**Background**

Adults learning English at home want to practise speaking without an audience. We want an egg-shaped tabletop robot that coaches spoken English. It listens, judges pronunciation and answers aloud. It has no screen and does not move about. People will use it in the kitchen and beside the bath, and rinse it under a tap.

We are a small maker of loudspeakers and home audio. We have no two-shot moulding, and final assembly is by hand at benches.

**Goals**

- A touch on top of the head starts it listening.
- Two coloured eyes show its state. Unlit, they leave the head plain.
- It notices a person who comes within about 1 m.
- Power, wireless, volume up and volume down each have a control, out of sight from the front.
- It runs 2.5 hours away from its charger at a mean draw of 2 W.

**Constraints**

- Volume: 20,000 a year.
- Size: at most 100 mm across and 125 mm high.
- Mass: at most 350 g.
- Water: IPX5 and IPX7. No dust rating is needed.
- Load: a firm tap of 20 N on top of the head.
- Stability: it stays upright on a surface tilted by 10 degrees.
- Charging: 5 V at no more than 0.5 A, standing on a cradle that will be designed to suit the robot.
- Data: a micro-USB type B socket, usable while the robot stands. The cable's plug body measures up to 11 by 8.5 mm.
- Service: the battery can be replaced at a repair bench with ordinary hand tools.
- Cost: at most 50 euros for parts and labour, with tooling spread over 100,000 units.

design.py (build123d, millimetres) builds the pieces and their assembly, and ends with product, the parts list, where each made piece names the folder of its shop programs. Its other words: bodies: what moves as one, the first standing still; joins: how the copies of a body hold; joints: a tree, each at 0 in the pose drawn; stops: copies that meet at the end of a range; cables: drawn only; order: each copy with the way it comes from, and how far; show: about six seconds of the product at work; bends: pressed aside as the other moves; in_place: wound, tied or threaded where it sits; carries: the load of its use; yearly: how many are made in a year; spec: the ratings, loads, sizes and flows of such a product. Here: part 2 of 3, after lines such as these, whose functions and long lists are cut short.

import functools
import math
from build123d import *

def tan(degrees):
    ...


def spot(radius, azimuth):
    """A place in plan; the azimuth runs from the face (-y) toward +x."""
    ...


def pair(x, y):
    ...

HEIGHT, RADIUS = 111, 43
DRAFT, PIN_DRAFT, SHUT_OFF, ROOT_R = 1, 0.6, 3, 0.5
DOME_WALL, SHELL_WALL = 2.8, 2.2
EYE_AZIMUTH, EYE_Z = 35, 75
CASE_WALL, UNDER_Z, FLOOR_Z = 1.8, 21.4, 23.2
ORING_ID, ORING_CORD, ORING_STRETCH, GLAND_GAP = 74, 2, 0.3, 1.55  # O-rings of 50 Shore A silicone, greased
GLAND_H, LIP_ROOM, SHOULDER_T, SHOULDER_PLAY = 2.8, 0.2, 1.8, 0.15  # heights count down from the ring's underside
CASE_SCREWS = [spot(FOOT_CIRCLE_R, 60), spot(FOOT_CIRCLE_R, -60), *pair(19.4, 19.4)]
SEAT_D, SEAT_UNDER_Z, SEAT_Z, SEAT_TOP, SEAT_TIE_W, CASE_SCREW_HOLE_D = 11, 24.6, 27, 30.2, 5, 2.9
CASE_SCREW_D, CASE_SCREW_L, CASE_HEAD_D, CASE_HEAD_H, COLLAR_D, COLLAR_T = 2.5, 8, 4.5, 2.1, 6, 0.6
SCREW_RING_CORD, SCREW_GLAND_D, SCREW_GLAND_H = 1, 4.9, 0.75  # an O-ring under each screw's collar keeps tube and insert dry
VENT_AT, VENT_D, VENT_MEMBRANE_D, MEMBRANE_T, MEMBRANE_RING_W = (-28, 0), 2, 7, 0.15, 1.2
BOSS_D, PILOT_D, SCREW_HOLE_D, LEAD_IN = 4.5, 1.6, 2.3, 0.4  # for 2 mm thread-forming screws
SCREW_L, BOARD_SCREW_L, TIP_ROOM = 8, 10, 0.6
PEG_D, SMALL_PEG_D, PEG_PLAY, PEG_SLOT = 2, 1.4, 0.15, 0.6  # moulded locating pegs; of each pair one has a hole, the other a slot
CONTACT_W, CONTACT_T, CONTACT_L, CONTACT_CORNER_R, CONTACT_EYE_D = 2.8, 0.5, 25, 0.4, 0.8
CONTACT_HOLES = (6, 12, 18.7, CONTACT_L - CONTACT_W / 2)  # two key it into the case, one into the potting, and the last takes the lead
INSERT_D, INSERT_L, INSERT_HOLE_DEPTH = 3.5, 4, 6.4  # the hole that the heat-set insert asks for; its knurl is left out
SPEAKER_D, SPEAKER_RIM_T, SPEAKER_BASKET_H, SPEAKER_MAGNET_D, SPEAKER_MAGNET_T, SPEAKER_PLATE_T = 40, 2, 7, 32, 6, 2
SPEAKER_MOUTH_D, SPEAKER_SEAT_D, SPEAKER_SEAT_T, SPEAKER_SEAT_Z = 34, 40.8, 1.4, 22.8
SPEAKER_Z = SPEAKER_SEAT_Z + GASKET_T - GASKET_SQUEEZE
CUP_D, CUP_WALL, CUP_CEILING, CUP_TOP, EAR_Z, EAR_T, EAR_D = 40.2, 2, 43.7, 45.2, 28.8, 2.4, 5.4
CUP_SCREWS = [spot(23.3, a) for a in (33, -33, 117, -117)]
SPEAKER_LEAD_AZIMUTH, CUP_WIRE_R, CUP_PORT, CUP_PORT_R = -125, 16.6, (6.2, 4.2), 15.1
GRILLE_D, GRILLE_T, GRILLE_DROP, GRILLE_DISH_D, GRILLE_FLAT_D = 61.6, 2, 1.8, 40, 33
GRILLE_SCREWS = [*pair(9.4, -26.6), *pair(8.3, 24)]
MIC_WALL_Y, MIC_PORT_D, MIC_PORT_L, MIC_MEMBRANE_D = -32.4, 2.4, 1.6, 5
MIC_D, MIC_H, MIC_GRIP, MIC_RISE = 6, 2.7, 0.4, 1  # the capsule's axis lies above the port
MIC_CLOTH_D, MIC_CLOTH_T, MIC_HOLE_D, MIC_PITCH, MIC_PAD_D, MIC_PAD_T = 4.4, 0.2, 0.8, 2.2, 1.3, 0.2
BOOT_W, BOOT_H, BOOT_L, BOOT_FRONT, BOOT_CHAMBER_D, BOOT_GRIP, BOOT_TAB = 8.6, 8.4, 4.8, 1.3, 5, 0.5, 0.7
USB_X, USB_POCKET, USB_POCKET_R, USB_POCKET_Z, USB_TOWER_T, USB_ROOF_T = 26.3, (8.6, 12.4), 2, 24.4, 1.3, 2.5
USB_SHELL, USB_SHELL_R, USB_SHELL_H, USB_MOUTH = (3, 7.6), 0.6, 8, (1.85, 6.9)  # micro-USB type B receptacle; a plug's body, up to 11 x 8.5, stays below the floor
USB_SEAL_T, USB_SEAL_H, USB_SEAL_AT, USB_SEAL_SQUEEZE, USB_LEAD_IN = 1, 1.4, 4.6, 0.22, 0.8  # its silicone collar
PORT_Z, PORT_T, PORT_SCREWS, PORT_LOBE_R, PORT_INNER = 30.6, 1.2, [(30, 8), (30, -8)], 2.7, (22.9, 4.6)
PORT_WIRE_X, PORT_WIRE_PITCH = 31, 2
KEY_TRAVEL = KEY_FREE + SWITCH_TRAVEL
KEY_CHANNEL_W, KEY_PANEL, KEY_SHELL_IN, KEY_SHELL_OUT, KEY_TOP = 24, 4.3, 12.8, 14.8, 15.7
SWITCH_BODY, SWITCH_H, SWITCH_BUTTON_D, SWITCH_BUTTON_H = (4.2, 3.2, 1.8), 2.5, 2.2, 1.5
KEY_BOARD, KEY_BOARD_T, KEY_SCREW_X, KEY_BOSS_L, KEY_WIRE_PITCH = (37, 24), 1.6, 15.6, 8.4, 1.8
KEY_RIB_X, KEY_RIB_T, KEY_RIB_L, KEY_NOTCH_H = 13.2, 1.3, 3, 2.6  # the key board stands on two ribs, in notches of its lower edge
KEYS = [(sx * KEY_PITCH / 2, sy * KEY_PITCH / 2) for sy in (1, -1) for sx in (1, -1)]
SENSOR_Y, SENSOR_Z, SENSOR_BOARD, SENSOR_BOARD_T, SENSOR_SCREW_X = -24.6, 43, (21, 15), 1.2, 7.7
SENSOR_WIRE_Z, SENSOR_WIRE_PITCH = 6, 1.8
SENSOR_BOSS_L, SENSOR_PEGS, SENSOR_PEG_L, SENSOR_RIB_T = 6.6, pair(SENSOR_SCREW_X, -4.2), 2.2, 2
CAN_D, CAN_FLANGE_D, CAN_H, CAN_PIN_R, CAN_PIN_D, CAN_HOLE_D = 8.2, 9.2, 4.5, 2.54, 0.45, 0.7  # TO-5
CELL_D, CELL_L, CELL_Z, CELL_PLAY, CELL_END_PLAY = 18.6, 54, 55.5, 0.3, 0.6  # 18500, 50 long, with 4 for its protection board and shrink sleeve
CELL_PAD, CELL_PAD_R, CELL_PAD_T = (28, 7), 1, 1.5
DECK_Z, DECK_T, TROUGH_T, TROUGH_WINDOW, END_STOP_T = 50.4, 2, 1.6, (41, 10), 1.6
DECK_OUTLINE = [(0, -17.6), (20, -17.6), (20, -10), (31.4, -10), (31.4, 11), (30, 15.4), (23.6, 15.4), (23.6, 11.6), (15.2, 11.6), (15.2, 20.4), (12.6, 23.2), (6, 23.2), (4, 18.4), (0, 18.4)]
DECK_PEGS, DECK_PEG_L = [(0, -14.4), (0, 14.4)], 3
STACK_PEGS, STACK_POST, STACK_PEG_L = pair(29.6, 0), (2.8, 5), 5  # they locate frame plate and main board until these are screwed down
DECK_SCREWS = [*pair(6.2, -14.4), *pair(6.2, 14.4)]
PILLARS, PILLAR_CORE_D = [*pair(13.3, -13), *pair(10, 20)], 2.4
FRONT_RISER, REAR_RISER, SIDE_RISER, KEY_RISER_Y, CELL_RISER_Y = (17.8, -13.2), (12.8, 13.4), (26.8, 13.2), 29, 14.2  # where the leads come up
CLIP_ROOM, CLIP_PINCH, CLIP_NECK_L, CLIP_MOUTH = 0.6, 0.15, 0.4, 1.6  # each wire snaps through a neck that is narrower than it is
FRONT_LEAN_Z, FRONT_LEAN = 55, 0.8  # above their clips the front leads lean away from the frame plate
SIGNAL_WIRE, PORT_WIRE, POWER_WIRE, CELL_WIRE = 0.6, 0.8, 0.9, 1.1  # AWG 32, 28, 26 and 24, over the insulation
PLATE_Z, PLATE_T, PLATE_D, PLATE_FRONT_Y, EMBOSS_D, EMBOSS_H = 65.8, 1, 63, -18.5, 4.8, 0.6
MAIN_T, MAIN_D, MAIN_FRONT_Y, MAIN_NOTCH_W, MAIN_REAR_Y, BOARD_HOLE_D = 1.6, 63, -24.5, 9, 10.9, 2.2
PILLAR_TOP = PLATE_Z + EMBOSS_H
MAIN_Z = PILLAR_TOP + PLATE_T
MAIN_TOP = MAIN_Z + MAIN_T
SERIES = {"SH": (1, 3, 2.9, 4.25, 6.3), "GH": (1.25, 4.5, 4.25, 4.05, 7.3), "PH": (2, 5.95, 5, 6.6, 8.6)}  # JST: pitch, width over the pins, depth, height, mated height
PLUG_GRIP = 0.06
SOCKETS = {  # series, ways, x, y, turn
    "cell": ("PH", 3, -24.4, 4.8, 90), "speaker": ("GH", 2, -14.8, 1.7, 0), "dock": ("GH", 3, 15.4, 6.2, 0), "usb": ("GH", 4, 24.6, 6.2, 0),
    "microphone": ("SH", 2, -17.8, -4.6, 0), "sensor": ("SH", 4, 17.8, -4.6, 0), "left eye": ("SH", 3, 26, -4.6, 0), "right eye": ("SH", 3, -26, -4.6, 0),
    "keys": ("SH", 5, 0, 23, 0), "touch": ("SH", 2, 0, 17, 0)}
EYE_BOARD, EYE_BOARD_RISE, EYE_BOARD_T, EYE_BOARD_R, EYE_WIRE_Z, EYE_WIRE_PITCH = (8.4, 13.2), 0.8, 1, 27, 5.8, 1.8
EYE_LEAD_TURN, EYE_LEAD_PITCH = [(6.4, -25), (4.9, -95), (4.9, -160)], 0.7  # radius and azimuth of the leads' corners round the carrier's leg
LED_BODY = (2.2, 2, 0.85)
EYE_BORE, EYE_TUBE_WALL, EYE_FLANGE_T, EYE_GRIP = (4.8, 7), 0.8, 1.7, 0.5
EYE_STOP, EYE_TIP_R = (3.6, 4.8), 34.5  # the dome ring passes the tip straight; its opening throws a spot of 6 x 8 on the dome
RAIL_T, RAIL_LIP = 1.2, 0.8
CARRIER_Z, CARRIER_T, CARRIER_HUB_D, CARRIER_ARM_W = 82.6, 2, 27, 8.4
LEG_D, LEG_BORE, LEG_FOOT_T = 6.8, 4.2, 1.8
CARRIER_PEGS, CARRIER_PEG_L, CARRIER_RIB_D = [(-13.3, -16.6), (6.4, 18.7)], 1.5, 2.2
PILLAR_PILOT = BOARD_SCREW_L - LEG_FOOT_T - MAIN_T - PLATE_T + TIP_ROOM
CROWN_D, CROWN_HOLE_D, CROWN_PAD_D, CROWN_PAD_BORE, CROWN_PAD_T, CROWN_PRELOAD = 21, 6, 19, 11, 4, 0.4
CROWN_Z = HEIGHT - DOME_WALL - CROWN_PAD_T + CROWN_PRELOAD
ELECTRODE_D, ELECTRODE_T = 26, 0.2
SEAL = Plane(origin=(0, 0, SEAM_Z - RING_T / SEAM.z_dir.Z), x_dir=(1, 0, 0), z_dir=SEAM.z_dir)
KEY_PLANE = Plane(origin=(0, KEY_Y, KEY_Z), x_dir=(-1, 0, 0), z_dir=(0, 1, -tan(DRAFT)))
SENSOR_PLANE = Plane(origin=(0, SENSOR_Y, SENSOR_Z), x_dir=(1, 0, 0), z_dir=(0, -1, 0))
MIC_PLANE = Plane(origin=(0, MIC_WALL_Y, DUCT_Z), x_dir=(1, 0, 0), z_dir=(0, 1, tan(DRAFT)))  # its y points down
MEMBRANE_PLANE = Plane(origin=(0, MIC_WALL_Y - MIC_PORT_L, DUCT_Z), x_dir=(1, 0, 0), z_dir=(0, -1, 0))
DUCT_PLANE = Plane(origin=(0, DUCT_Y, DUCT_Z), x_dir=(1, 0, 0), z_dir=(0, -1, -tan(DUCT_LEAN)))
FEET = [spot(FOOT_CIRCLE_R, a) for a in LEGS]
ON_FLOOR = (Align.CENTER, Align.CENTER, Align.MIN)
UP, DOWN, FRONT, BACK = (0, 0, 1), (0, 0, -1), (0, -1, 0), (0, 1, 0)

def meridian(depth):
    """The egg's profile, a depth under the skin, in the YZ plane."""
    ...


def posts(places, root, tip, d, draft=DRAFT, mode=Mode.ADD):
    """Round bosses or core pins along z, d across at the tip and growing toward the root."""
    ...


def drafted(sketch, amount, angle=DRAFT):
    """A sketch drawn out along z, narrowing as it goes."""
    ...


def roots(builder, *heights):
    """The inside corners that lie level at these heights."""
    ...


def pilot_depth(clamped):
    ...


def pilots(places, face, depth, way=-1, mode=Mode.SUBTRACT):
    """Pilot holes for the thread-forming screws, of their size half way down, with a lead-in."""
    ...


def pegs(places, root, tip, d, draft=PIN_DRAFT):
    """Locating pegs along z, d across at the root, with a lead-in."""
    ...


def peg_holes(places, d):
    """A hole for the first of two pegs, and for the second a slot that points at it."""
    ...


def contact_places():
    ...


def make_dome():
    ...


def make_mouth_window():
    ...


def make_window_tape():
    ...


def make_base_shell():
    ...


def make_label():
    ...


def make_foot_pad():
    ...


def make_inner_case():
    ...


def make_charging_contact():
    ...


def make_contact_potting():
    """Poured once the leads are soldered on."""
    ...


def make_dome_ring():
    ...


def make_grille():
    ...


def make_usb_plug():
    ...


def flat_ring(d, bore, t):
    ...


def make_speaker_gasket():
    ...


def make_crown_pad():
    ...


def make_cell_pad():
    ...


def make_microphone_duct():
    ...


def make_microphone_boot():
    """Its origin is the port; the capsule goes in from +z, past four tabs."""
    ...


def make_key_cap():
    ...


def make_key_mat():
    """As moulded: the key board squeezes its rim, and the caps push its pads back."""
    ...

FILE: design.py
# ---- Chassis

def make_speaker_cup():
    rim = SPEAKER_Z + SPEAKER_RIM_T
    with BuildPart() as cup:
        posts([(0, 0)], EAR_Z, rim, CUP_D - 2 * (EAR_Z - rim) * tan(DRAFT))
        posts([(0, 0)], EAR_Z, CUP_TOP, CUP_D - 2 * (CUP_TOP - EAR_Z) * tan(DRAFT))
        fillet(cup.edges().group_by(Axis.Z)[-1], 1)
        with BuildSketch(Plane.XY.offset(EAR_Z)):
            for x, y in CUP_SCREWS:
                with Locations(Pos(x, y) * Rot(0, 0, math.degrees(math.atan2(y, x)))):
                    Circle(EAR_D / 2)
                    Rectangle(4.4, EAR_D, align=(Align.MAX, Align.CENTER))
        extrude(amount=EAR_T)
        posts(DECK_SCREWS, CUP_TOP, DECK_Z, BOSS_D)
        posts(DECK_PEGS, CUP_TOP, DECK_Z, PEG_D)
        pegs(DECK_PEGS, DECK_Z, DECK_Z + DECK_PEG_L, PEG_D)
        with Locations(*[SENSOR_PLANE.offset(-SENSOR_BOSS_L) * Pos(x, 0) for x in (SENSOR_SCREW_X, -SENSOR_SCREW_X)]):
            Cone(BOSS_D / 2 - 0.1, BOSS_D / 2 - 0.2, SENSOR_BOSS_L, align=ON_FLOOR)
            Cylinder(BOSS_D / 2 - 0.1, 1.6, align=(Align.CENTER, Align.CENTER, Align.MAX))
        with BuildPart(mode=Mode.PRIVATE) as sensor_pegs:  # each on a rib under its boss
            with BuildSketch(Plane.XY.offset(-SENSOR_BOSS_L - 1), mode=Mode.PRIVATE) as ribs:
                with Locations(*[(x, y / 2) for x, y in SENSOR_PEGS]):
                    SlotCenterToCenter(-SENSOR_PEGS[0][1], SENSOR_RIB_T, 90)
            add(drafted(ribs.sketch, SENSOR_BOSS_L + 1, PIN_DRAFT))
            pegs(SENSOR_PEGS, 0, SENSOR_PEG_L, SMALL_PEG_D)
        add(SENSOR_PLANE.location * sensor_pegs.part)
        posts([(0, 0)], rim, CUP_CEILING, CUP_D - 2 * CUP_WALL - 2 * (CUP_TOP - EAR_Z) * tan(DRAFT), mode=Mode.SUBTRACT)
        with BuildPart(mode=Mode.PRIVATE) as sensor_pilots:
            pilots(pair(SENSOR_SCREW_X, 0), 0, pilot_depth(SENSOR_BOARD_T), mode=Mode.ADD)
        add(SENSOR_PLANE.location * sensor_pilots.part, mode=Mode.SUBTRACT)
        posts(CUP_SCREWS, EAR_Z, EAR_Z + EAR_T, SCREW_HOLE_D, 0, Mode.SUBTRACT)
        fillet(roots(cup, EAR_Z + EAR_T, CUP_CEILING, CUP_TOP), ROOT_R)
        pilots(DECK_SCREWS, DECK_Z, DECK_Z - CUP_CEILING)
        with BuildSketch(Plane.XY.offset(CUP_TOP)):  # passes the speaker's finished lead, with its plug
            with Locations(Rot(0, 0, SPEAKER_LEAD_AZIMUTH) * Pos(0, -CUP_PORT_R)):
                RectangleRounded(*CUP_PORT, 0.6)
        extrude(amount=CUP_CEILING - ROOT_R - CUP_TOP, mode=Mode.SUBTRACT)
    return cup.part


def cell_trough():
    """The cell's trough, before it is hollowed. It runs under the whole deck as its beam."""
    length = CELL_L + 2 * (CELL_END_PLAY + END_STOP_T)
    with BuildPart() as trough:
        with Locations(Pos(0, 0, CELL_Z) * Rot(0, 90, 0)):
            Cylinder(CELL_D / 2 + CELL_PLAY + TROUGH_T, length + 2)
        with BuildSketch(Plane.XY.offset(DECK_Z), mode=Mode.PRIVATE) as plan:
            Rectangle(length + 0.6, 30)
            Rectangle(*TROUGH_WINDOW, mode=Mode.SUBTRACT)  # here the cell lies on its pad, on the cup
        add(drafted(plan.sketch, -10, SHUT_OFF), mode=Mode.INTERSECT)
    return trough.part


def wire_clip(wire, wires, across):
    """A room for a row of wires, which lies across or along the way in, and a flared way in along x with a neck."""
    wide, long, neck = wire + CLIP_ROOM, wire * wires + CLIP_ROOM + 0.3, wire - CLIP_PINCH
    start = (wide if across else long) / 2 + CLIP_NECK_L
    half = [(0, neck / 2), (start, neck / 2), (start + CLIP_MOUTH / 2, CLIP_MOUTH / 2), (start + 4, CLIP_MOUTH / 2)]
    with BuildSketch(mode=Mode.PRIVATE) as clip:
        SlotOverall(long, wide, 90 * across)
        Polygon(*[(x, -y) for x, y in half], *reversed(half), align=None)
    return clip.sketch


def make_chassis():
    top = DECK_Z + DECK_T
    with BuildPart() as chassis:
        with BuildSketch(Plane.XY.offset(DECK_Z)):
            Polygon(*DECK_OUTLINE, *[(-x, y) for x, y in reversed(DECK_OUTLINE[1:-1])], align=None)
            fillet([v for v in vertices() if abs(v.X) > 1], 1)
            Rectangle(*TROUGH_WINDOW, mode=Mode.SUBTRACT)
            add(peg_holes(DECK_PEGS, PEG_D), mode=Mode.SUBTRACT)
            with Locations(*DECK_SCREWS):
                Circle(SCREW_HOLE_D / 2, mode=Mode.SUBTRACT)
            with Locations(*[Pos(x, y) * Rot(0, 0, -90) for x, y in pair(*FRONT_RISER)]):
                add(wire_clip(SIGNAL_WIRE, 3, False), mode=Mode.SUBTRACT)
            with Locations(*[Pos(x, y) * Rot(0, 0, 180 * (x < 0)) for x, y in pair(*REAR_RISER)]):
                add(wire_clip(POWER_WIRE, 2, False), mode=Mode.SUBTRACT)
            with Locations(Pos(*SIDE_RISER) * Rot(0, 0, 90)):
                add(wire_clip(PORT_WIRE, 4, True), mode=Mode.SUBTRACT)
        extrude(amount=DECK_T)
        add(cell_trough())
        with BuildPart(mode=Mode.PRIVATE) as bay:
            with Locations(Pos(0, 0, CELL_Z) * Rot(0, 90, 0)):
                Cylinder(CELL_D / 2 + CELL_PLAY, CELL_L + 4)
            with BuildSketch(Plane.XY.offset(CELL_Z), mode=Mode.PRIVATE) as plan:
                Rectangle(CELL_L + 2 * CELL_END_PLAY + 0.3, 30)
            add(drafted(plan.sketch, -12), mode=Mode.INTERSECT)
        add(bay.part, mode=Mode.SUBTRACT)
        posts(PILLARS, top, PILLAR_TOP, BOSS_D + 0.1)
        fillet(roots(chassis, top), ROOT_R)
        with BuildSketch(Plane.XY.offset(top), mode=Mode.PRIVATE) as plan:
            with Locations(*STACK_PEGS):
                RectangleRounded(*STACK_POST, 1)
        add(drafted(plan.sketch, PLATE_Z - 0.5 - top))
        pegs(STACK_PEGS, PLATE_Z - 0.5, PLATE_Z + STACK_PEG_L, PEG_D)
        pilots(PILLARS, PILLAR_TOP, PILLAR_PILOT)
        posts(PILLARS, DECK_Z, PILLAR_TOP - PILLAR_PILOT - 1.4, PILLAR_CORE_D, mode=Mode.SUBTRACT)
    return chassis.part


def shelf_outline(d, front_y):
    """The shell's section, notched to pass the dome ring's tubes and the leads."""
    (_, fy), (rx, _), half = CASE_SCREWS[0], CASE_SCREWS[2], MAIN_NOTCH_W / 2
    with BuildSketch() as outline:
        Circle(d / 2)
        with Locations((0, front_y)):
            Rectangle(d, 20, align=(Align.CENTER, Align.MAX), mode=Mode.SUBTRACT)
        front = [(40, fy + half), (FRONT_RISER[0] - 0.6, fy + half), (FRONT_RISER[0] - 0.6, -40), (40, -40)]
        rear = [(40, 40), (rx - half, 40), (rx - half, REAR_RISER[1] + 2), (REAR_RISER[0] - 1.8, REAR_RISER[1] + 2), (REAR_RISER[0] - 1.8, MAIN_REAR_Y), (40, MAIN_REAR_Y)]
        for side in (1, -1):
            for corners in (front, rear):
                Polygon(*[(side * x, y) for x, y in corners[::side]], align=None, mode=Mode.SUBTRACT)
        with Locations((0, KEY_RISER_Y - 1.5)):
            Rectangle(10, 10, align=(Align.CENTER, Align.MIN), mode=Mode.SUBTRACT)
        fillet(outline.vertices(), 1)
        with Locations(*[(x + math.copysign(2, x), y) for x, y in STACK_PEGS]):  # forks for the chassis's pegs
            SlotCenterToCenter(4, PEG_D + PEG_PLAY, mode=Mode.SUBTRACT)
        fillet([v for v in outline.vertices() if abs(v.Y) < PEG_D and abs(v.X) > d / 2 - 0.5], 0.5)
    return outline.sketch


def make_frame_plate():
    """Holds the cell down and screens the main board, whose earth rings lie on its four embosses."""
    with BuildPart() as plate:
        extrude(shelf_outline(PLATE_D, PLATE_FRONT_Y), amount=PLATE_T)
        posts(PILLARS, PLATE_T, PLATE_T + EMBOSS_H, EMBOSS_D, 45)
        posts(PILLARS, 0, EMBOSS_H, EMBOSS_D, 45, Mode.SUBTRACT)
        posts(PILLARS, 0, PLATE_T + EMBOSS_H, SCREW_HOLE_D, 0, Mode.SUBTRACT)
    return plate.part


def make_carrier():
    """Holds the eyes behind the dome's wall, and the touch electrode under its crown."""
    top = CARRIER_Z + CARRIER_T
    back, front = EYE_BOARD_R, EYE_BOARD_R + EYE_BOARD_T + EYE_FLANGE_T - EYE_GRIP
    half = EYE_BOARD[0] / 2 + 0.1
    eyes = [Rot(0, 0, a) for a in (EYE_AZIMUTH, -EYE_AZIMUTH)]
    with BuildPart() as carrier:
        with BuildSketch(Plane.XY.offset(CARRIER_Z)):
            Circle(CARRIER_HUB_D / 2)
            for x, y in PILLARS:
                with Locations(Pos(x, y) * Rot(0, 0, math.degrees(math.atan2(y, x)))):
                    Circle(CARRIER_ARM_W / 2)
                    Rectangle(math.hypot(x, y), CARRIER_ARM_W, align=(Align.MAX, Align.CENTER))
            with Locations(*eyes):
                Rectangle(2 * (half + RAIL_T), front + RAIL_T, align=(Align.CENTER, Align.MAX))
        extrude(amount=CARRIER_T)
        posts([(0, 0)], top, CROWN_Z, CROWN_D, 4)
        posts([(0, 0)], CARRIER_Z, CROWN_Z - CARRIER_T, CROWN_D - 2 * CARRIER_T + 0.2, 4, Mode.SUBTRACT)
        posts([(0, 0)], CROWN_Z - CARRIER_T, CROWN_Z, CROWN_HOLE_D, 0, Mode.SUBTRACT)
        posts(PILLARS, CARRIER_Z, MAIN_TOP, LEG_D)
        posts(CARRIER_PEGS, CARRIER_Z, MAIN_TOP, CARRIER_RIB_D)
        pegs(CARRIER_PEGS, MAIN_TOP, MAIN_TOP - CARRIER_PEG_L, SMALL_PEG_D)
        posts(PILLARS, top, MAIN_TOP + LEG_FOOT_T, LEG_BORE, mode=Mode.SUBTRACT)
        posts(PILLARS, MAIN_TOP, MAIN_TOP + LEG_FOOT_T, SCREW_HOLE_D, 0, Mode.SUBTRACT)
        with BuildSketch(Plane.XY.offset(CARRIER_Z), mode=Mode.PRIVATE) as rails:  # an eye board slides up between each two, wedged by its tube's flange
            with Locations(*eyes):
                for side in (1, -1):
                    outline = [(half + RAIL_T, back - RAIL_T), (half + RAIL_T, front + RAIL_T), (half - RAIL_LIP, front + RAIL_T), (half - RAIL_LIP, front), (half, front), (half, back), (half - RAIL_LIP, back), (half - RAIL_LIP, back - RAIL_T)]
                    Polygon(*[(side * x, -r) for x, r in outline[::-side]], align=None)
        fillet(roots(carrier, CARRIER_Z, top, CROWN_Z - CARRIER_T), ROOT_R)
        add(drafted(rails.sketch, MAIN_TOP + 1.5 - CARRIER_Z, PIN_DRAFT))
    return carrier.part


def make_eye_tube():
    """Its origin is the LED; z points at the dome, y up."""
    sections = ((0, EYE_BORE), (EYE_FLANGE_T, EYE_BORE), (EYE_TIP_R - EYE_BOARD_R - EYE_BOARD_T, EYE_STOP))
    with BuildPart() as tube:
        for z, bore in sections:
            with BuildSketch(Plane.XY.offset(z)):
                Ellipse(*(v / 2 + EYE_TUBE_WALL for v in bore))
        loft(ruled=True)
        with BuildSketch():
            with Locations((0, EYE_BOARD_RISE)):
                RectangleRounded(*EYE_BOARD, 0.5)
            with Locations((0, EYE_WIRE_Z - 1)):  # clears the ends of the leads
                Rectangle(EYE_BOARD[0] - 2.4, 4, align=(Align.CENTER, Align.MIN), mode=Mode.SUBTRACT)
        extrude(amount=EYE_FLANGE_T)
        for z, bore in sections:
            with BuildSketch(Plane.XY.offset(z)):
                Ellipse(*(v / 2 for v in bore))
        loft(ruled=True, mode=Mode.SUBTRACT)
    return tube.part


def crown_sphere():
    """Radius and height of the ball that fits the inside of the crown."""
    apex = HEIGHT - DOME_WALL
    edge = min((meridian(DOME_WALL) @ (k / 400) for k in range(300, 401)), key=lambda p: abs(p.Y - ELECTRODE_D / 2))
    return (edge.Y ** 2 + (apex - edge.Z) ** 2) / (2 * (apex - edge.Z)), apex


def make_touch_electrode():
    """A shallow dish of copper foil; its origin is its apex."""
    radius, _ = crown_sphere()
    with BuildPart() as dish:
        with BuildSketch(Plane.XZ):
            with Locations((0, -radius)):
                Circle(radius)
                Circle(radius - ELECTRODE_T, mode=Mode.SUBTRACT)
            Rectangle(ELECTRODE_D / 2, 10, align=(Align.MIN, Align.CENTER), mode=Mode.INTERSECT)
        revolve(axis=Axis.Z)
    return dish.part


# ---- Bare boards

def board(outline, thickness):
    with BuildPart() as bare:
        extrude(outline, amount=thickness)
    return bare.part


def make_main_board():
    with BuildSketch() as outline:
        add(shelf_outline(MAIN_D, MAIN_FRONT_Y))  # the antenna stands out over the front edge
        with Locations(*PILLARS):
            Circle(BOARD_HOLE_D / 2, mode=Mode.SUBTRACT)
        add(peg_holes(CARRIER_PEGS, SMALL_PEG_D), mode=Mode.SUBTRACT)
    return board(outline.sketch, MAIN_T)


def make_key_board():
    with BuildSketch() as outline:
        RectangleRounded(*KEY_BOARD, 5)
        with Locations(*pair(KEY_SCREW_X, 0)):
            Circle(BOARD_HOLE_D / 2, mode=Mode.SUBTRACT)
        with Locations(*pair(KEY_RIB_X, -KEY_BOARD[1] / 2)):
            RectangleRounded(KEY_RIB_T + 2 * PEG_PLAY, 2 * KEY_NOTCH_H, 0.5, mode=Mode.SUBTRACT)
    return board(outline.sketch, KEY_BOARD_T)


def make_sensor_board():
    with BuildSketch() as outline:
        RectangleRounded(*SENSOR_BOARD, 2)
        with Locations(*pair(SENSOR_SCREW_X, 0)):
            Circle(BOARD_HOLE_D / 2, mode=Mode.SUBTRACT)
        with PolarLocations(CAN_PIN_R, 3, 180, 270):
            Circle(CAN_HOLE_D / 2, mode=Mode.SUBTRACT)
        add(peg_holes(SENSOR_PEGS, SMALL_PEG_D), mode=Mode.SUBTRACT)
    return board(outline.sketch, SENSOR_BOARD_T)


def make_port_board():
    """Its origin is the socket's axis; it lies parts down, so that its y runs against the body's."""
    (x, y), (inner, half) = PORT_SCREWS[0], PORT_INNER
    x, inner = x - USB_X, inner - USB_X
    with BuildSketch() as outline:
        Polygon((inner, -half - 0.8), (x - 2, -y - PORT_LOBE_R), (x + PORT_LOBE_R, -y - PORT_LOBE_R), (x + PORT_LOBE_R, y + PORT_LOBE_R), (x - 2, y + PORT_LOBE_R), (inner, half + 0.8), align=None)
        fillet(outline.vertices(), 2.2)
        with Locations((x, y), (x, -y)):
            Circle(BOARD_HOLE_D / 2, mode=Mode.SUBTRACT)
    return board(outline.sketch, PORT_T)


def make_eye_board():
    with BuildSketch() as outline:
        with Locations((0, EYE_BOARD_RISE)):
            RectangleRounded(*EYE_BOARD, 0.5)
    return board(outline.sketch, EYE_BOARD_T)


# ---- Bought parts, to their catalogue sizes

def make_speaker_frame():
    """The cone's edge lies on z = 0 and sounds toward -z."""
    rim, floor = SPEAKER_D / 2, SPEAKER_RIM_T + SPEAKER_BASKET_H
    with BuildPart() as frame:
        with BuildSketch(Plane.XZ):
            Polygon((17.2, 0.5), (rim, 0.5), (rim, SPEAKER_RIM_T), (17.9, SPEAKER_RIM_T), (14.5, floor), (14.5, floor + SPEAKER_PLATE_T), (0, floor + SPEAKER_PLATE_T), (0, floor - 0.6), (14, floor - 0.6), (17.2, SPEAKER_RIM_T - 0.3), align=None)
        revolve(axis=Axis.Z)
        with Locations((0, 0, SPEAKER_RIM_T + SPEAKER_BASKET_H / 2)):
            with PolarLocations(16, 4, 45):
                Box(6, 11, SPEAKER_BASKET_H / 2, mode=Mode.SUBTRACT)
        back = floor + SPEAKER_PLATE_T + SPEAKER_MAGNET_T
        posts([(0, 0)], floor + SPEAKER_PLATE_T, back, 12, 0)
        posts([(0, 0)], back, back + SPEAKER_PLATE_T, 28, 0)
        with Locations((-3, -15.4, floor - 0.6), (3, -15.4, floor - 0.6)):  # solder tags
            Box(2.2, 3.2, 0.5)
    return frame.part


def make_speaker_magnet():
    with BuildPart() as magnet:
        low = SPEAKER_RIM_T + SPEAKER_BASKET_H + SPEAKER_PLATE_T
        posts([(0, 0)], low, low + SPEAKER_MAGNET_T, SPEAKER_MAGNET_D, 0)
        posts([(0, 0)], low, low + SPEAKER_MAGNET_T, 15, 0, Mode.SUBTRACT)
        chamfer(magnet.edges().filter_by(GeomType.CIRCLE), 0.4)
    return magnet.part


def make_speaker_cone():
    with BuildPart() as cone:
        with BuildSketch(Plane.XZ):  # edge, roll, cone and dust cap
            with BuildLine():
                for z in (0, 0.5):
                    Line((SPEAKER_D / 2, z), (16.6, z))
                    ThreePointArc((16.6, z), (15, z - 1), (13.4, z))
                    Line((13.4, z), (6, z + 4))
                    ThreePointArc((6, z + 4), (3, z + 2.6), (0, z + 2.2))
                Line((SPEAKER_D / 2, 0), (SPEAKER_D / 2, 0.5))
                Line((0, 2.2), (0, 2.7))
            make_face()
        revolve(axis=Axis.Z)
    return cone.part


def make_cell():
    with BuildPart() as cell:
        Cylinder(CELL_D / 2, CELL_L)
        fillet(cell.edges().filter_by(GeomType.CIRCLE), 0.8)
    return cell.part


def make_microphone_can():
    """Its back lies on z = 0, and sound enters from +z."""
    with BuildPart() as can:
        Cylinder(MIC_D / 2, MIC_H, align=ON_FLOOR)
        fillet(can.edges().group_by(Axis.Z)[-1], 0.25)
        fillet(can.edges().group_by(Axis.Z)[0], 0.15)  # the edge is rolled over the board
        Cylinder(MIC_D / 2 - 0.6, 0.2, align=ON_FLOOR, mode=Mode.SUBTRACT)
        with Locations((0, 0, 0.2)):
            Cylinder(MIC_D / 2 - 0.2, MIC_H - 0.4, align=ON_FLOOR, mode=Mode.SUBTRACT)
        with Locations((0, 0, MIC_H)):
            Cylinder(MIC_HOLE_D / 2, 1, mode=Mode.SUBTRACT)
    return can.part


def disc(d, t, z=0):
    with BuildPart() as flat:
        posts([(0, 0)], z, z + t, d, 0)
    return flat.part


def make_microphone_cloth():
    return disc(MIC_CLOTH_D, MIC_CLOTH_T, MIC_H)


def make_microphone_back():
    return disc(MIC_D - 0.4, 0.4, 0.2)


def make_microphone_terminals():
    with BuildPart() as terminals:
        posts(pair(MIC_PITCH / 2, 0), 0.2, -MIC_PAD_T, MIC_PAD_D, 0)
        with Locations((MIC_PITCH / 2, 0, 0.2)):  # the track that joins ground to the can
            Box(MIC_D / 2 - 0.6 - MIC_PITCH / 2, MIC_PAD_D / 2, 0.05, align=(Align.MIN, Align.CENTER, Align.MAX))
    return terminals.part


def make_membrane_ring(d):
    return flat_ring(d, d - 2 * MEMBRANE_RING_W, MEMBRANE_T)


def make_membrane(d):
    return disc(d, MEMBRANE_T, MEMBRANE_T)


def make_presence_sensor():
    with BuildPart() as can:
        Cylinder(CAN_D / 2, CAN_H, align=ON_FLOOR)
        fillet(can.edges().group_by(Axis.Z)[-1], 0.4)
        Cylinder(CAN_FLANGE_D / 2, 0.4, align=ON_FLOOR)
        with Locations((0, 0, CAN_H)):  # silicon window
            Box(4, 3, 0.3, mode=Mode.SUBTRACT)
        with PolarLocations(CAN_PIN_R, 3, 180, 270):
            Cylinder(CAN_PIN_D / 2, SENSOR_BOARD_T + 0.8, align=(Align.CENTER, Align.CENTER, Align.MAX))
    return can.part


def make_eye_led():
    with BuildPart() as led:
        Box(*LED_BODY, align=ON_FLOOR)
    return led.part


def make_switch_body():
    with BuildPart() as body:
        Box(*SWITCH_BODY, align=ON_FLOOR)
        posts([(0, 0)], SWITCH_H, SWITCH_H - SWITCH_BUTTON_H - KEY_TRAVEL, SWITCH_BUTTON_D + 0.15, 0, Mode.SUBTRACT)
    return body.part


def make_switch_button():
    with BuildPart() as button:
        posts([(0, 0)], SWITCH_H - SWITCH_BUTTON_H, SWITCH_H, SWITCH_BUTTON_D, 0)
    return button.part


def make_usb_socket():
    with BuildPart() as socket:
        with BuildSketch():
            RectangleRounded(*USB_SHELL, USB_SHELL_R)
        extrude(amount=USB_SHELL_H)
        with BuildSketch(Plane.XY.offset(USB_SHELL_H)):
            x, y = (v / 2 for v in USB_MOUTH)
            Polygon((-x, -y), (0.15, -y), (x, -y + 0.75), (x, y - 0.75), (0.15, y), (-x, y), align=None)
            with Locations((-0.3, 0)):
                Rectangle(0.6, 5, mode=Mode.SUBTRACT)  # tongue
        extrude(amount=-3.6, mode=Mode.SUBTRACT)
    return socket.part


def make_usb_socket_seal():
    with BuildPart() as collar:
        with BuildSketch(Plane.XY.offset(USB_SEAL_AT)):
            RectangleRounded(*(v + 2 * USB_SEAL_T for v in USB_SHELL), USB_SHELL_R + USB_SEAL_T)
        extrude(amount=USB_SEAL_H)
        fillet(collar.edges().filter_by(Plane.XY), 0.5)
        with BuildSketch(Plane.XY.offset(USB_SEAL_AT)):
            RectangleRounded(*USB_SHELL, USB_SHELL_R)
        extrude(amount=USB_SEAL_H, mode=Mode.SUBTRACT)
    return collar.part


def socket_size(series, ways):
    pitch, ends, depth, height, mated = SERIES[series]
    return pitch * (ways - 1) + ends, depth, height, mated


def make_socket(series, ways):
    width, depth, height, _ = socket_size(series, ways)
    with BuildPart() as socket:
        Box(width, depth, height, align=ON_FLOOR)
        with Locations((0, 0, 1)):
            Box(width - 1.4, depth - 1, height, align=ON_FLOOR, mode=Mode.SUBTRACT)
            with Locations((0, depth / 2)):  # keyway
                Box(1.2, 1.2, height, align=ON_FLOOR, mode=Mode.SUBTRACT)
    return socket.part


def make_plug(series, ways):
    width, depth, height, mated = socket_size(series, ways)
    with BuildPart() as plug:
        with Locations((0, 0, 1)):
            Box(width - 1.4 + PLUG_GRIP, depth - 1, mated - 1, align=ON_FLOOR)
            with Locations((0, depth / 2 - 0.5)):  # key
                Box(1, 0.9, mated - 1, align=ON_FLOOR)
        with Locations((0, 0, mated)):  # grip
            Box(width, depth - 1, 0.9, align=(Align.CENTER, Align.CENTER, Align.MAX))
    return plug.part


def make_screw(d, length, head_d, head_h, point):
    """Pan head with a cross recess; the origin is the face that bears."""
    with BuildPart() as screw:
        Cylinder(head_d / 2, head_h, align=ON_FLOOR)
        fillet(screw.edges().group_by(Axis.Z)[-1], head_h / 2)
        with Locations((0, 0, head_h)):
            for turn in (0, 90):
                Box(head_d * 0.55, 0.5, head_h, rotation=(0, 0, turn), mode=Mode.SUBTRACT)
        posts([(0, 0)], 0, point[0] - length, d, 0)
        with Locations((0, 0, -length)):
            Cone(point[1] / 2, d / 2, point[0], align=ON_FLOOR)
    return screw.part


def make_tapping_screw(length):
    return make_screw(2, length, 3.8, 1.66, (1.6, 0.4))


def make_case_screw():
    with BuildPart() as screw:
        add(make_screw(CASE_SCREW_D, CASE_SCREW_L, CASE_HEAD_D, CASE_HEAD_H, (0.3, 1.9)))
        Cylinder(COLLAR_D / 2, COLLAR_T, align=ON_FLOOR)
    return screw.part


def make_insert():
    with BuildPart() as insert:
        posts([(0, 0)], 0, -INSERT_L, INSERT_D, 0)
        posts([(0, 0)], 0, -INSERT_L, CASE_SCREW_D, 0, Mode.SUBTRACT)
    return insert.part


def make_o_ring(bore, cord):
    with BuildPart() as ring:
        Torus((bore + cord) / 2, cord / 2)
    return ring.part


# ---- Where things stand

UPSIDE_DOWN = Rot(180, 0, 0)
EYE_PLACES = [Rot(0, 0, a) * Pos(0, -EYE_BOARD_R, EYE_Z) * Rot(90, 0, 0) for a in (EYE_AZIMUTH, -EYE_AZIMUTH)]
KEY_PLACES = [KEY_PLANE.location * Pos(x, y) for x, y in KEYS]
SPEAKER_PLACE = Pos(0, 0, SPEAKER_Z) * Rot(0, 0, SPEAKER_LEAD_AZIMUTH)
BOOT_PLACE = MIC_PLANE.offset(-BOOT_GRIP / 2).location
MIC_PLACE = BOOT_PLACE * Pos(0, -MIC_RISE, BOOT_FRONT + MIC_H) * UPSIDE_DOWN
PORT_PLACE = Pos(USB_X, 0, PORT_Z + PORT_T) * UPSIDE_DOWN
KEY_BOARD_PLACE = KEY_PLANE.offset(-KEY_BOARD_T).location
INNER_SCREWS = [
    *[Pos(x, y, EAR_Z + EAR_T) for x, y in CUP_SCREWS],
    *[Pos(x, y, DECK_Z + DECK_T) for x, y in DECK_SCREWS],
    *[Pos(x, y, PORT_Z + PORT_T) for x, y in PORT_SCREWS],
    *[KEY_BOARD_PLACE * Pos(x, y) * UPSIDE_DOWN for x, y in pair(KEY_SCREW_X, 0)],
    *[SENSOR_PLANE.location * Pos(x, y, SENSOR_BOARD_T) for x, y in pair(SENSOR_SCREW_X, 0)],
    *[Pos(x, y, UNDER_Z - GRILLE_T) * UPSIDE_DOWN for x, y in GRILLE_SCREWS]]


def on_main(name):
    _, _, x, y, turn = SOCKETS[name]
    return Pos(x, y, MAIN_TOP) * Rot(0, 0, turn)


def socket(name):
    return make_socket(*SOCKETS[name][:2])


def plug(name):
    return make_plug(*SOCKETS[name][:2])


if __name__ == "__main__":
    foot_pad, contact, key_cap, cell_pad = make_foot_pad(), make_charging_contact(), make_key_cap(), make_cell_pad()
    switch_body, switch_button = make_switch_body(), make_switch_button()
    eye_board, eye_led, eye_tube = make_eye_board(), make_eye_led(), make_eye_tube()
    short_screw, long_screw, case_screw, insert = make_tapping_screw(SCREW_L), make_tapping_screw(BOARD_SCREW_L), make_case_screw(), make_insert()
    screw_seal = make_o_ring(CASE_SCREW_D, SCREW_RING_CORD)
    assembly = Compound(children=[
        Location() * make_base_shell(),  # Base shell-1
        Location() * make_dome(),  # Dome-1
        Location() * make_mouth_window(),  # Mouth window-1
        Location() * make_window_tape(),  # Window tape-1
        Location() * make_label(),  # Label-1
        *[Pos(x, y) * foot_pad for x, y in FEET],  # Foot pad
        Location() * make_inner_case(),  # Inner case-1
        *[place * contact for place in contact_places()],  # Charging contact
        Location() * make_contact_potting(),  # Contact potting-1
        Location() * make_dome_ring(),  # Dome ring-1
        *[Pos(x, y, SEAT_Z) * UPSIDE_DOWN * insert for x, y in CASE_SCREWS],  # Insert

        Pos(0, 0, (ORING_CORD / 2 - GLAND_H) / SEAL.z_dir.Z) * SEAL.location * make_o_ring(ORING_ID, ORING_CORD),  # Main seal-1
        *[Pos(x, y, SEAT_UNDER_Z) * UPSIDE_DOWN * case_screw for x, y in CASE_SCREWS],  # Case screw
        *[Pos(x, y, SEAT_UNDER_Z + SCREW_GLAND_H / 2) * screw_seal for x, y in CASE_SCREWS],  # Screw seal
        Location() * make_grille(),  # Grille-1
        Location() * make_usb_plug(),  # USB plug-1
        Pos(*VENT_AT, FLOOR_Z) * make_membrane_ring(VENT_MEMBRANE_D),  # Vent adhesive ring-1
        Pos(*VENT_AT, FLOOR_Z) * make_membrane(VENT_MEMBRANE_D),  # Vent membrane-1
        Pos(0, 0, SPEAKER_SEAT_Z) * make_speaker_gasket(),  # Speaker gasket-1
        SPEAKER_PLACE * make_speaker_frame(),  # Speaker frame-1
        SPEAKER_PLACE * make_speaker_magnet(),  # Speaker magnet-1
        SPEAKER_PLACE * make_speaker_cone(),  # Speaker cone-1
        Location() * make_speaker_cup(),  # Speaker cup-1
        DUCT_PLANE.location * make_microphone_duct(),  # Microphone duct-1
        MEMBRANE_PLANE.location * make_membrane_ring(MIC_MEMBRANE_D),  # Microphone adhesive ring-1
        MEMBRANE_PLANE.location * make_membrane(MIC_MEMBRANE_D),  # Microphone membrane-1
        BOOT_PLACE * make_microphone_boot(),  # Microphone boot-1
        MIC_PLACE * make_microphone_can(),  # Microphone can-1
        MIC_PLACE * make_microphone_cloth(),  # Microphone cloth-1
        MIC_PLACE * make_microphone_back(),  # Microphone back-1
        MIC_PLACE * make_microphone_terminals(),  # Microphone terminals-1
        PORT_PLACE * make_port_board(),  # Port board-1
        PORT_PLACE * Pos(0, 0, PORT_T) * make_usb_socket(),  # USB socket-1
        PORT_PLACE * Pos(0, 0, PORT_T) * make_usb_socket_seal(),  # USB socket seal-1
        *[place * key_cap for place in KEY_PLACES],  # Key cap
        KEY_PLANE.location * make_key_mat(),  # Key mat-1
        KEY_BOARD_PLACE * make_key_board(),  # Key board-1
        *[place * switch_body for place in KEY_PLACES],  # Key switch
        *[place * switch_button for place in KEY_PLACES],  # Switch button
        SENSOR_PLANE.location * make_sensor_board(),  # Sensor board-1
        SENSOR_PLANE.offset(SENSOR_BOARD_T).location * make_presence_sensor(),  # Presence sensor-1
        Location() * make_chassis(),  # Chassis-1
        *[Pos(0, 0, z) * cell_pad for z in (CUP_TOP, PLATE_Z - CELL_PAD_T)],  # Cell pad
        Pos(0, 0, CELL_Z) * Rot(0, 90, 0) * make_cell(),  # Cell-1
        Pos(0, 0, PLATE_Z) * make_frame_plate(),  # Frame plate-1
        Pos(0, 0, MAIN_Z) * make_main_board(),  # Main board-1
        on_main("cell") * socket("cell"),  # Cell socket-1
        on_main("cell") * plug("cell"),  # Cell plug-1
        on_main("speaker") * socket("speaker"),  # Speaker socket-1
        on_main("speaker") * plug("speaker"),  # Speaker plug-1
        on_main("dock") * socket("dock"),  # Contact lead socket-1
        on_main("dock") * plug("dock"),  # Contact lead plug-1
        on_main("usb") * socket("usb"),  # Port lead socket-1
        on_main("usb") * plug("usb"),  # Port lead plug-1
        on_main("sensor") * socket("sensor"),  # Sensor lead socket-1
        on_main("sensor") * plug("sensor"),  # Sensor lead plug-1
        on_main("keys") * socket("keys"),  # Key lead socket-1
        on_main("keys") * plug("keys"),  # Key lead plug-1
        *[on_main(name) * socket(name) for name in ("microphone", "touch")],  # Signal socket
        *[on_main(name) * plug(name) for name in ("microphone", "touch")],  # Signal plug
        *[on_main(name) * socket(name) for name in ("left eye", "right eye")],  # Eye lead socket
        *[on_main(name) * plug(name) for name in ("left eye", "right eye")],  # Eye lead plug
        Location() * make_carrier(),  # Carrier-1
        *[place * eye_board for place in EYE_PLACES],  # Eye board
        *[place * Pos(0, 0, EYE_BOARD_T) * eye_led for place in EYE_PLACES],  # Eye LED
        *[place * Pos(0, 0, EYE_BOARD_T) * eye_tube for place in EYE_PLACES],  # Eye tube
        Pos(0, 0, CROWN_Z) * make_crown_pad(),  # Crown pad-1
        Pos(0, 0, HEIGHT - DOME_WALL) * make_touch_electrode(),  # Touch electrode-1
        *[place * short_screw for place in INNER_SCREWS],  # Screw
        *[Pos(x, y, MAIN_TOP + LEG_FOOT_T) * long_screw for x, y in PILLARS],  # Board screw
    ])


# ---- Product

def copies(name, *numbers):
    return [f"{name}-{n}" for n in (range(1, numbers[0] + 1) if len(numbers) == 1 else range(numbers[0], numbers[1] + 1))]


def made(name, material, finish, **more):
    return {name: {"folder": name.lower().replace(" ", "_"), "material": material, "finish": finish, **more}}


def bought(name, what, material, finish, grams, **more):
    return {name: {"bought": what, "material": material, "finish": finish, "grams": grams, **more}}


def connector(name, key):
    series, ways = SOCKETS[key][:2]
    grams = round(0.04 * ways * SERIES[series][0] ** 2, 2)
    return {**bought(f"{name} socket", f"JST {series} top-entry header, {ways} ways", "PA6", "#e8e2cf plastic", 1.5 * grams),
            **bought(f"{name} plug", f"JST {series} crimp housing, {ways} ways", "PA6", "white plastic", grams)}


def put(*names, way=UP, travel=80, **more):
    return {"put": list(names), "from": list(way), "travel": travel, **more}


def lead(d, colour, *corners):
    """A wire along straight runs, which turns each corner at 3.3 diameters."""
    corners = [Vector(c) for c in corners]
    ways = [(b - a).normalized() for a, b in zip(corners, corners[1:])]
    points = [(corners[0], ways[0])]
    for corner, before, after in zip(corners[1:], ways, ways[1:]):
        reach = 3.3 * d * tan(before.get_angle(after) / 2)
        points += [(corner - before * reach, before), (corner + after * reach, after)]
    points.append((corners[-1], ways[-1]))
    return {"d": d, "finish": f"{colour} plastic", "through": [["body", [round(v, 2) for v in at], [round(v, 3) for v in way]] for at, way in points]}


def at(place, *point):
    return (place * Pos(*point)).position


def into(name, pin, x, y, z=0):
    """The end of a lead: from a place in plan over to its plug, and down into it."""
    series, ways = SOCKETS[name][:2]
    end = at(on_main(name), (pin - (ways + 1) / 2) * SERIES[series][0], 0, SERIES[series][4])
    z = z or end.Z + 3.2 * SERIES[series][0] ** 0.3
    return (x, y, z), (end.X, end.Y, z), end


def speaker_lead(pin, colour):
    side = 2 * pin - 3
    x, y, tag = -REAR_RISER[0] + side * 0.5, REAR_RISER[1], SPEAKER_RIM_T + SPEAKER_BASKET_H - 0.35
    up = [at(SPEAKER_PLACE, -side * across, -CUP_WIRE_R, z) for across, z in ((3, tag), (3, tag + 2), (0.5, tag + 8), (0.5, CUP_TOP - SPEAKER_Z + 1))]
    return lead(POWER_WIRE, colour, *up, (x, y, DECK_Z - 1), *into("speaker", pin, x, y))


def contact_lead(pin, colour):
    side = pin - 2
    eye = at(contact_places()[side < 0], 0, CONTACT_HOLES[-1], CONTACT_T + POWER_WIRE / 2)
    x, y, z = REAR_RISER[0] + side * 0.5, REAR_RISER[1], CUP_TOP + 1.4
    return lead(POWER_WIRE, colour, eye, eye + (0, 0, 2.2), (x, y + 6.5, 38 + side), (x, y + 6.5, z), (x, y, z), *into("dock", pin, x, y))


def port_lead(pin, colour):
    step = pin - 2.5
    x, y, z = SIDE_RISER[0] + step * 0.85, -step * PORT_WIRE_PITCH, 38.4 + step * 1.1
    return lead(PORT_WIRE, colour, (PORT_WIRE_X, y, PORT_Z + PORT_T), (PORT_WIRE_X, y, z), (x, SIDE_RISER[1], z), *into("usb", pin, x, SIDE_RISER[1]))


def microphone_lead(pin, colour):
    side = 2 * pin - 3
    pad = at(MIC_PLACE, side * MIC_PITCH / 2, 0, -MIC_PAD_T)
    x, y, z, rise = -FRONT_RISER[0], -24.5, 32.6 + side * 0.4, FRONT_RISER[1] - side * 0.35
    return lead(SIGNAL_WIRE, colour, pad, (pad.X, y, pad.Z), (pad.X, y, z), (x, y, z), (x, rise, z), (x, rise, FRONT_LEAN_Z), *into("microphone", pin, x - FRONT_LEAN, rise))


def sensor_lead(pin, colour):
    hole = at(SENSOR_PLANE.location, (pin - 2) * SENSOR_WIRE_PITCH, SENSOR_WIRE_Z, 0)
    x, y, z, rise = FRONT_RISER[0], SENSOR_Y + 4.7 - 0.7 * pin, DECK_Z - 3.8 + 0.65 * (pin - 1), FRONT_RISER[1] - (pin - 2) * 0.65
    return lead(SIGNAL_WIRE, colour, hole, (hole.X, y, hole.Z), (x, y, z), (x, rise, z), (x, rise, FRONT_LEAN_Z), *into("sensor", pin, x + FRONT_LEAN, rise))


def key_lead(pin, colour):
    hole = at(KEY_BOARD_PLACE, (3 - pin) * KEY_WIRE_PITCH, 0, 0)
    x, y, z = hole.X, hole.Y - 2.4, PLATE_Z - 4
    return lead(SIGNAL_WIRE, colour, hole, (x, y, hole.Z), (x, y, z), (x, KEY_RISER_Y, z), *into("keys", pin, x, KEY_RISER_Y))


def eye_lead(name, pin, colour):
    """It runs round the inner side of the carrier's front leg, which keeps it out of the way of the dome ring's tube."""
    side = 1 if name == "left eye" else -1
    place, x, lane = EYE_PLACES[side < 0], (pin - 2) * EYE_WIRE_PITCH, (1 - side * (pin - 2)) * EYE_LEAD_PITCH
    hole, behind = (at(place, x, EYE_WIRE_Z, depth) for depth in (0, -2.2 - lane / 2))
    turn = [Vector(*PILLARS[side < 0], hole.Z - lane) + Vector(*spot(r + lane, side * a)) for r, a in EYE_LEAD_TURN]
    return lead(SIGNAL_WIRE, colour, hole, behind, *turn[:-1], *into(name, pin, *turn[-1]))


def cell_lead(pin, colour):
    x, z = -CELL_L / 2 + 1.2 * pin, MAIN_TOP + SERIES["PH"][4] + 7.5 - 1.2 * pin
    return lead(CELL_WIRE, colour, (x, CELL_D / 2 - 0.1, CELL_Z), (x, CELL_RISER_Y, CELL_Z), *into("cell", pin, x, CELL_RISER_Y, z))


SPEAKER = "waterproof full-range loudspeaker 40 x 19, 4 ohm, 3 W"
MICROPHONE = "electret microphone capsule 6 x 2.7, solder pads, -42 dB"
MIC_VENT = "acoustic membrane 5 on its adhesive ring, IP67"
VENT = "pressure vent membrane 7 on its adhesive ring, IP67"
USB_SOCKET = "waterproof micro-USB type B socket, upright, potted, with silicone collar, IPX7"
SWITCH = "tactile switch PTS810, 4.2 x 3.2 x 2.5, 1.6 N"
CONNECTORS = ["Cell {}-1", "Speaker {}-1", "Contact lead {}-1", "Port lead {}-1", "Sensor lead {}-1", "Key lead {}-1", "Signal {}-1", "Signal {}-2", "Eye lead {}-1", "Eye lead {}-2"]
KEY_NAMES = ["power key", "wireless key", "volume up key", "volume down key"]
OUTWARD, INWARD = tuple(KEY_PLANE.z_dir), tuple(-KEY_PLANE.z_dir)
EYE_WAYS = [(*spot(1, a), 0) for a in (EYE_AZIMUTH, -EYE_AZIMUTH)]

product = {
    "name": "Lesson Pod, egg-shaped tutoring companion robot",
    "yearly": 20000,
    "pieces": {
        **made("Base shell", "PC-ABS", "gloss white plastic"),
        **made("Dome", "PC", "translucent white plastic"),
        **made("Mouth window", "HDPE", "translucent #e2e3de plastic"),
        **made("Foot pad", "silicone", "#d8d8d8 rubber"),
        **made("Inner case", "PC-ABS", "white plastic"),
        **made("Charging contact", "brass C260", "gold"),
        **made("Dome ring", "PC", "clear"),
        **made("Grille", "ABS", "white plastic"),
        **made("USB plug", "silicone", "#e6e6e6 rubber"),
        **made("Speaker gasket", "foam", "black foam"),  # closed-cell EPDM
        **made("Speaker cup", "ABS", "light grey plastic"),
        **made("Microphone duct", "foam", "dark grey foam"),
        **made("Microphone boot", "silicone", "black rubber"),
        **made("Key cap", "ABS", "#e4e4e4 plastic"),
        **made("Key mat", "silicone", "grey rubber"),
        **made("Chassis", "ABS", "white plastic"),
        **made("Frame plate", "galvanised steel DX51D", "zinc steel"),
        **made("Cell pad", "foam", "black foam"),
        **made("Carrier", "ABS", "white plastic"),
        **made("Eye tube", "silicone", "black rubber"),
        **made("Crown pad", "foam", "light grey foam"),
        **made("Touch electrode", "copper", "copper"),
        **{k: v for name in ("Main", "Port", "Key", "Sensor", "Eye") for k, v in made(f"{name} board", "FR4", "green").items()},
        **bought("Label", "self-adhesive polyester label 24 x 15", "PET", "#dcdcdc plastic", 0.1, flexible=True),
        **bought("Window tape", "waterproof acrylic foam tape 0.2 for low-energy plastics, die-cut", "acrylic", "white", 0.02, flexible=True),
        **bought("Speaker frame", SPEAKER, "zinc steel", "zinc steel", 35),
        **bought("Speaker magnet", SPEAKER, "hard ferrite", "black ferrite", 18.5),
        **bought("Speaker cone", SPEAKER, "PP", "black plastic", 0.8),
        **bought("Cell", "lithium-ion cell 18500, 3.7 V, 2 Ah, with protection board, resettable fuse and thermistor", "cell in a steel can", "blue plastic", 38),
        **bought("Microphone can", MICROPHONE, "aluminium", "aluminium", 0.16),
        **bought("Microphone cloth", MICROPHONE, "polyester cloth", "black", 0.001),
        **bought("Microphone back", MICROPHONE, "glass epoxy board", "green", 0.084),
        **bought("Microphone terminals", MICROPHONE, "tinned copper", "tin", 0.004),
        **bought("Microphone membrane", MIC_VENT, "PTFE", "dark grey", 0.003),
        **bought("Microphone adhesive ring", MIC_VENT, "acrylic", "black", 0.002),
        **bought("Vent membrane", VENT, "PTFE", "white", 0.006),
        **bought("Vent adhesive ring", VENT, "acrylic", "black", 0.004),
        **bought("Presence sensor", "digital pyroelectric infrared sensor, TO-5, 3.3 V", "steel", "nickel", 0.9),
        **bought("Eye LED", "RGB LED WS2812B-2020", "epoxy", "clear", 0.01),
        **bought("USB socket", USB_SOCKET, "stainless steel 304", "nickel", 0.5),
        **bought("USB socket seal", USB_SOCKET, "silicone", "red rubber", 0.04),
        **bought("Contact potting", "two-part epoxy potting compound", "epoxy", "black plastic", 0.22),
        **bought("Key switch", SWITCH, "PA6", "black plastic", 0.06),
        **bought("Switch button", SWITCH, "POM", "grey plastic", 0.01),
        **connector("Cell", "cell"), **connector("Speaker", "speaker"), **connector("Contact lead", "dock"), **connector("Port lead", "usb"),
        **connector("Sensor lead", "sensor"), **connector("Key lead", "keys"), **connector("Signal", "touch"), **connector("Eye lead", "left eye"),
        "Main seal": {"bought": f"ORING {ORING_ID}x{ORING_CORD}", "material": "silicone", "finish": "red rubber"},
        "Screw seal": {"bought": f"ORING {CASE_SCREW_D}x{SCREW_RING_CORD}", "material": "silicone", "finish": "red rubber"},
        "Insert": {"bought": "INSERT M2.5x4"},
        **bought("Case screw", f"washer-head screw M{CASE_SCREW_D}x{CASE_SCREW_L}, cross recess, collar {COLLAR_D}, with nylon locking patch", "stainless steel 304", "stainless steel", 0.55,
                 threads=[{"male": True, "d": CASE_SCREW_D, "pitch": 0.45, "from": [0, 0, 0], "to": [0, 0, -CASE_SCREW_L]}]),
        "Screw": {"bought": f"TAPPING 2x{SCREW_L}", "material": "stainless steel 304", "finish": "stainless steel"},
        "Board screw": {"bought": f"TAPPING 2x{BOARD_SCREW_L}", "material": "stainless steel 304", "finish": "stainless steel"},
    },
    "bodies": {"body": ["Base shell-1"], **{name: [f"Key cap-{k}", f"Switch button-{k}"] for k, name in enumerate(KEY_NAMES, 1)}},
    "joins": [
        ["Inner case-1", "Base shell-1", "weld"],  # ultrasonic, through the feet, at the ridge on each spigot's end
        ["Dome ring-1", "Dome-1", "weld"],  # by laser, through the clear ring; the dome's resin holds a colourless infrared absorber
        ["Window tape-1", "Dome-1", "glue"], ["Mouth window-1", "Window tape-1", "glue"],  # the window is primed
        ["Label-1", "Base shell-1", "glue"], ["Touch electrode-1", "Crown pad-1", "glue"], ["Crown pad-1", "Carrier-1", "glue"],
        ["Cell pad-1", "Speaker cup-1", "glue"], ["Cell pad-2", "Frame plate-1", "glue"],
        *[[name, "Inner case-1", "glue"] for name in ("Vent adhesive ring-1", "Microphone adhesive ring-1", "Microphone duct-1", "Contact potting-1")],
        *[["Inner case-1", name, "overmould"] for name in copies("Charging contact", 2)],
        *[[name, "Dome ring-1", "press"] for name in copies("Insert", 4)],  # melted in
        *[[name, "Base shell-1", "press"] for name in copies("Foot pad", 3)],  # the stem also dovetails
        ["USB plug-1", "Inner case-1", "press"], ["Microphone boot-1", "Inner case-1", "press"], ["Microphone can-1", "Microphone boot-1", "press"],
        ["USB socket-1", "Port board-1", "solder"], ["Presence sensor-1", "Sensor board-1", "solder"],
        *[[name, "Key board-1", "solder"] for name in copies("Key switch", 4)],
        *[[f"Eye LED-{k}", f"Eye board-{k}", "solder"] for k in (1, 2)],
        *[[name.format("socket"), "Main board-1", "solder"] for name in CONNECTORS],
        *[[name.format("plug"), name.format("socket"), "press"] for name in CONNECTORS],  # held by their contacts, and the GH plugs by a latch
    ],
    "joints": [{"name": name, "type": "slide", "on": "body", "moves": name, "at": list((place * Pos(0, 0, KEY_TOP)).position), "axis": list(INWARD), "range": [0, KEY_TRAVEL]} for name, place in zip(KEY_NAMES, KEY_PLACES)],
    "stops": [stop for k, name in enumerate(KEY_NAMES, 1) for stop in (
        {"joint": name, "at": 0, "between": [f"Key cap-{k}", "Inner case-1"]},
        {"joint": name, "at": KEY_TRAVEL, "between": [f"Switch button-{k}", f"Key switch-{k}"]})],
    "bends": [["Key mat-1", name] for name in copies("Key cap", 4)],
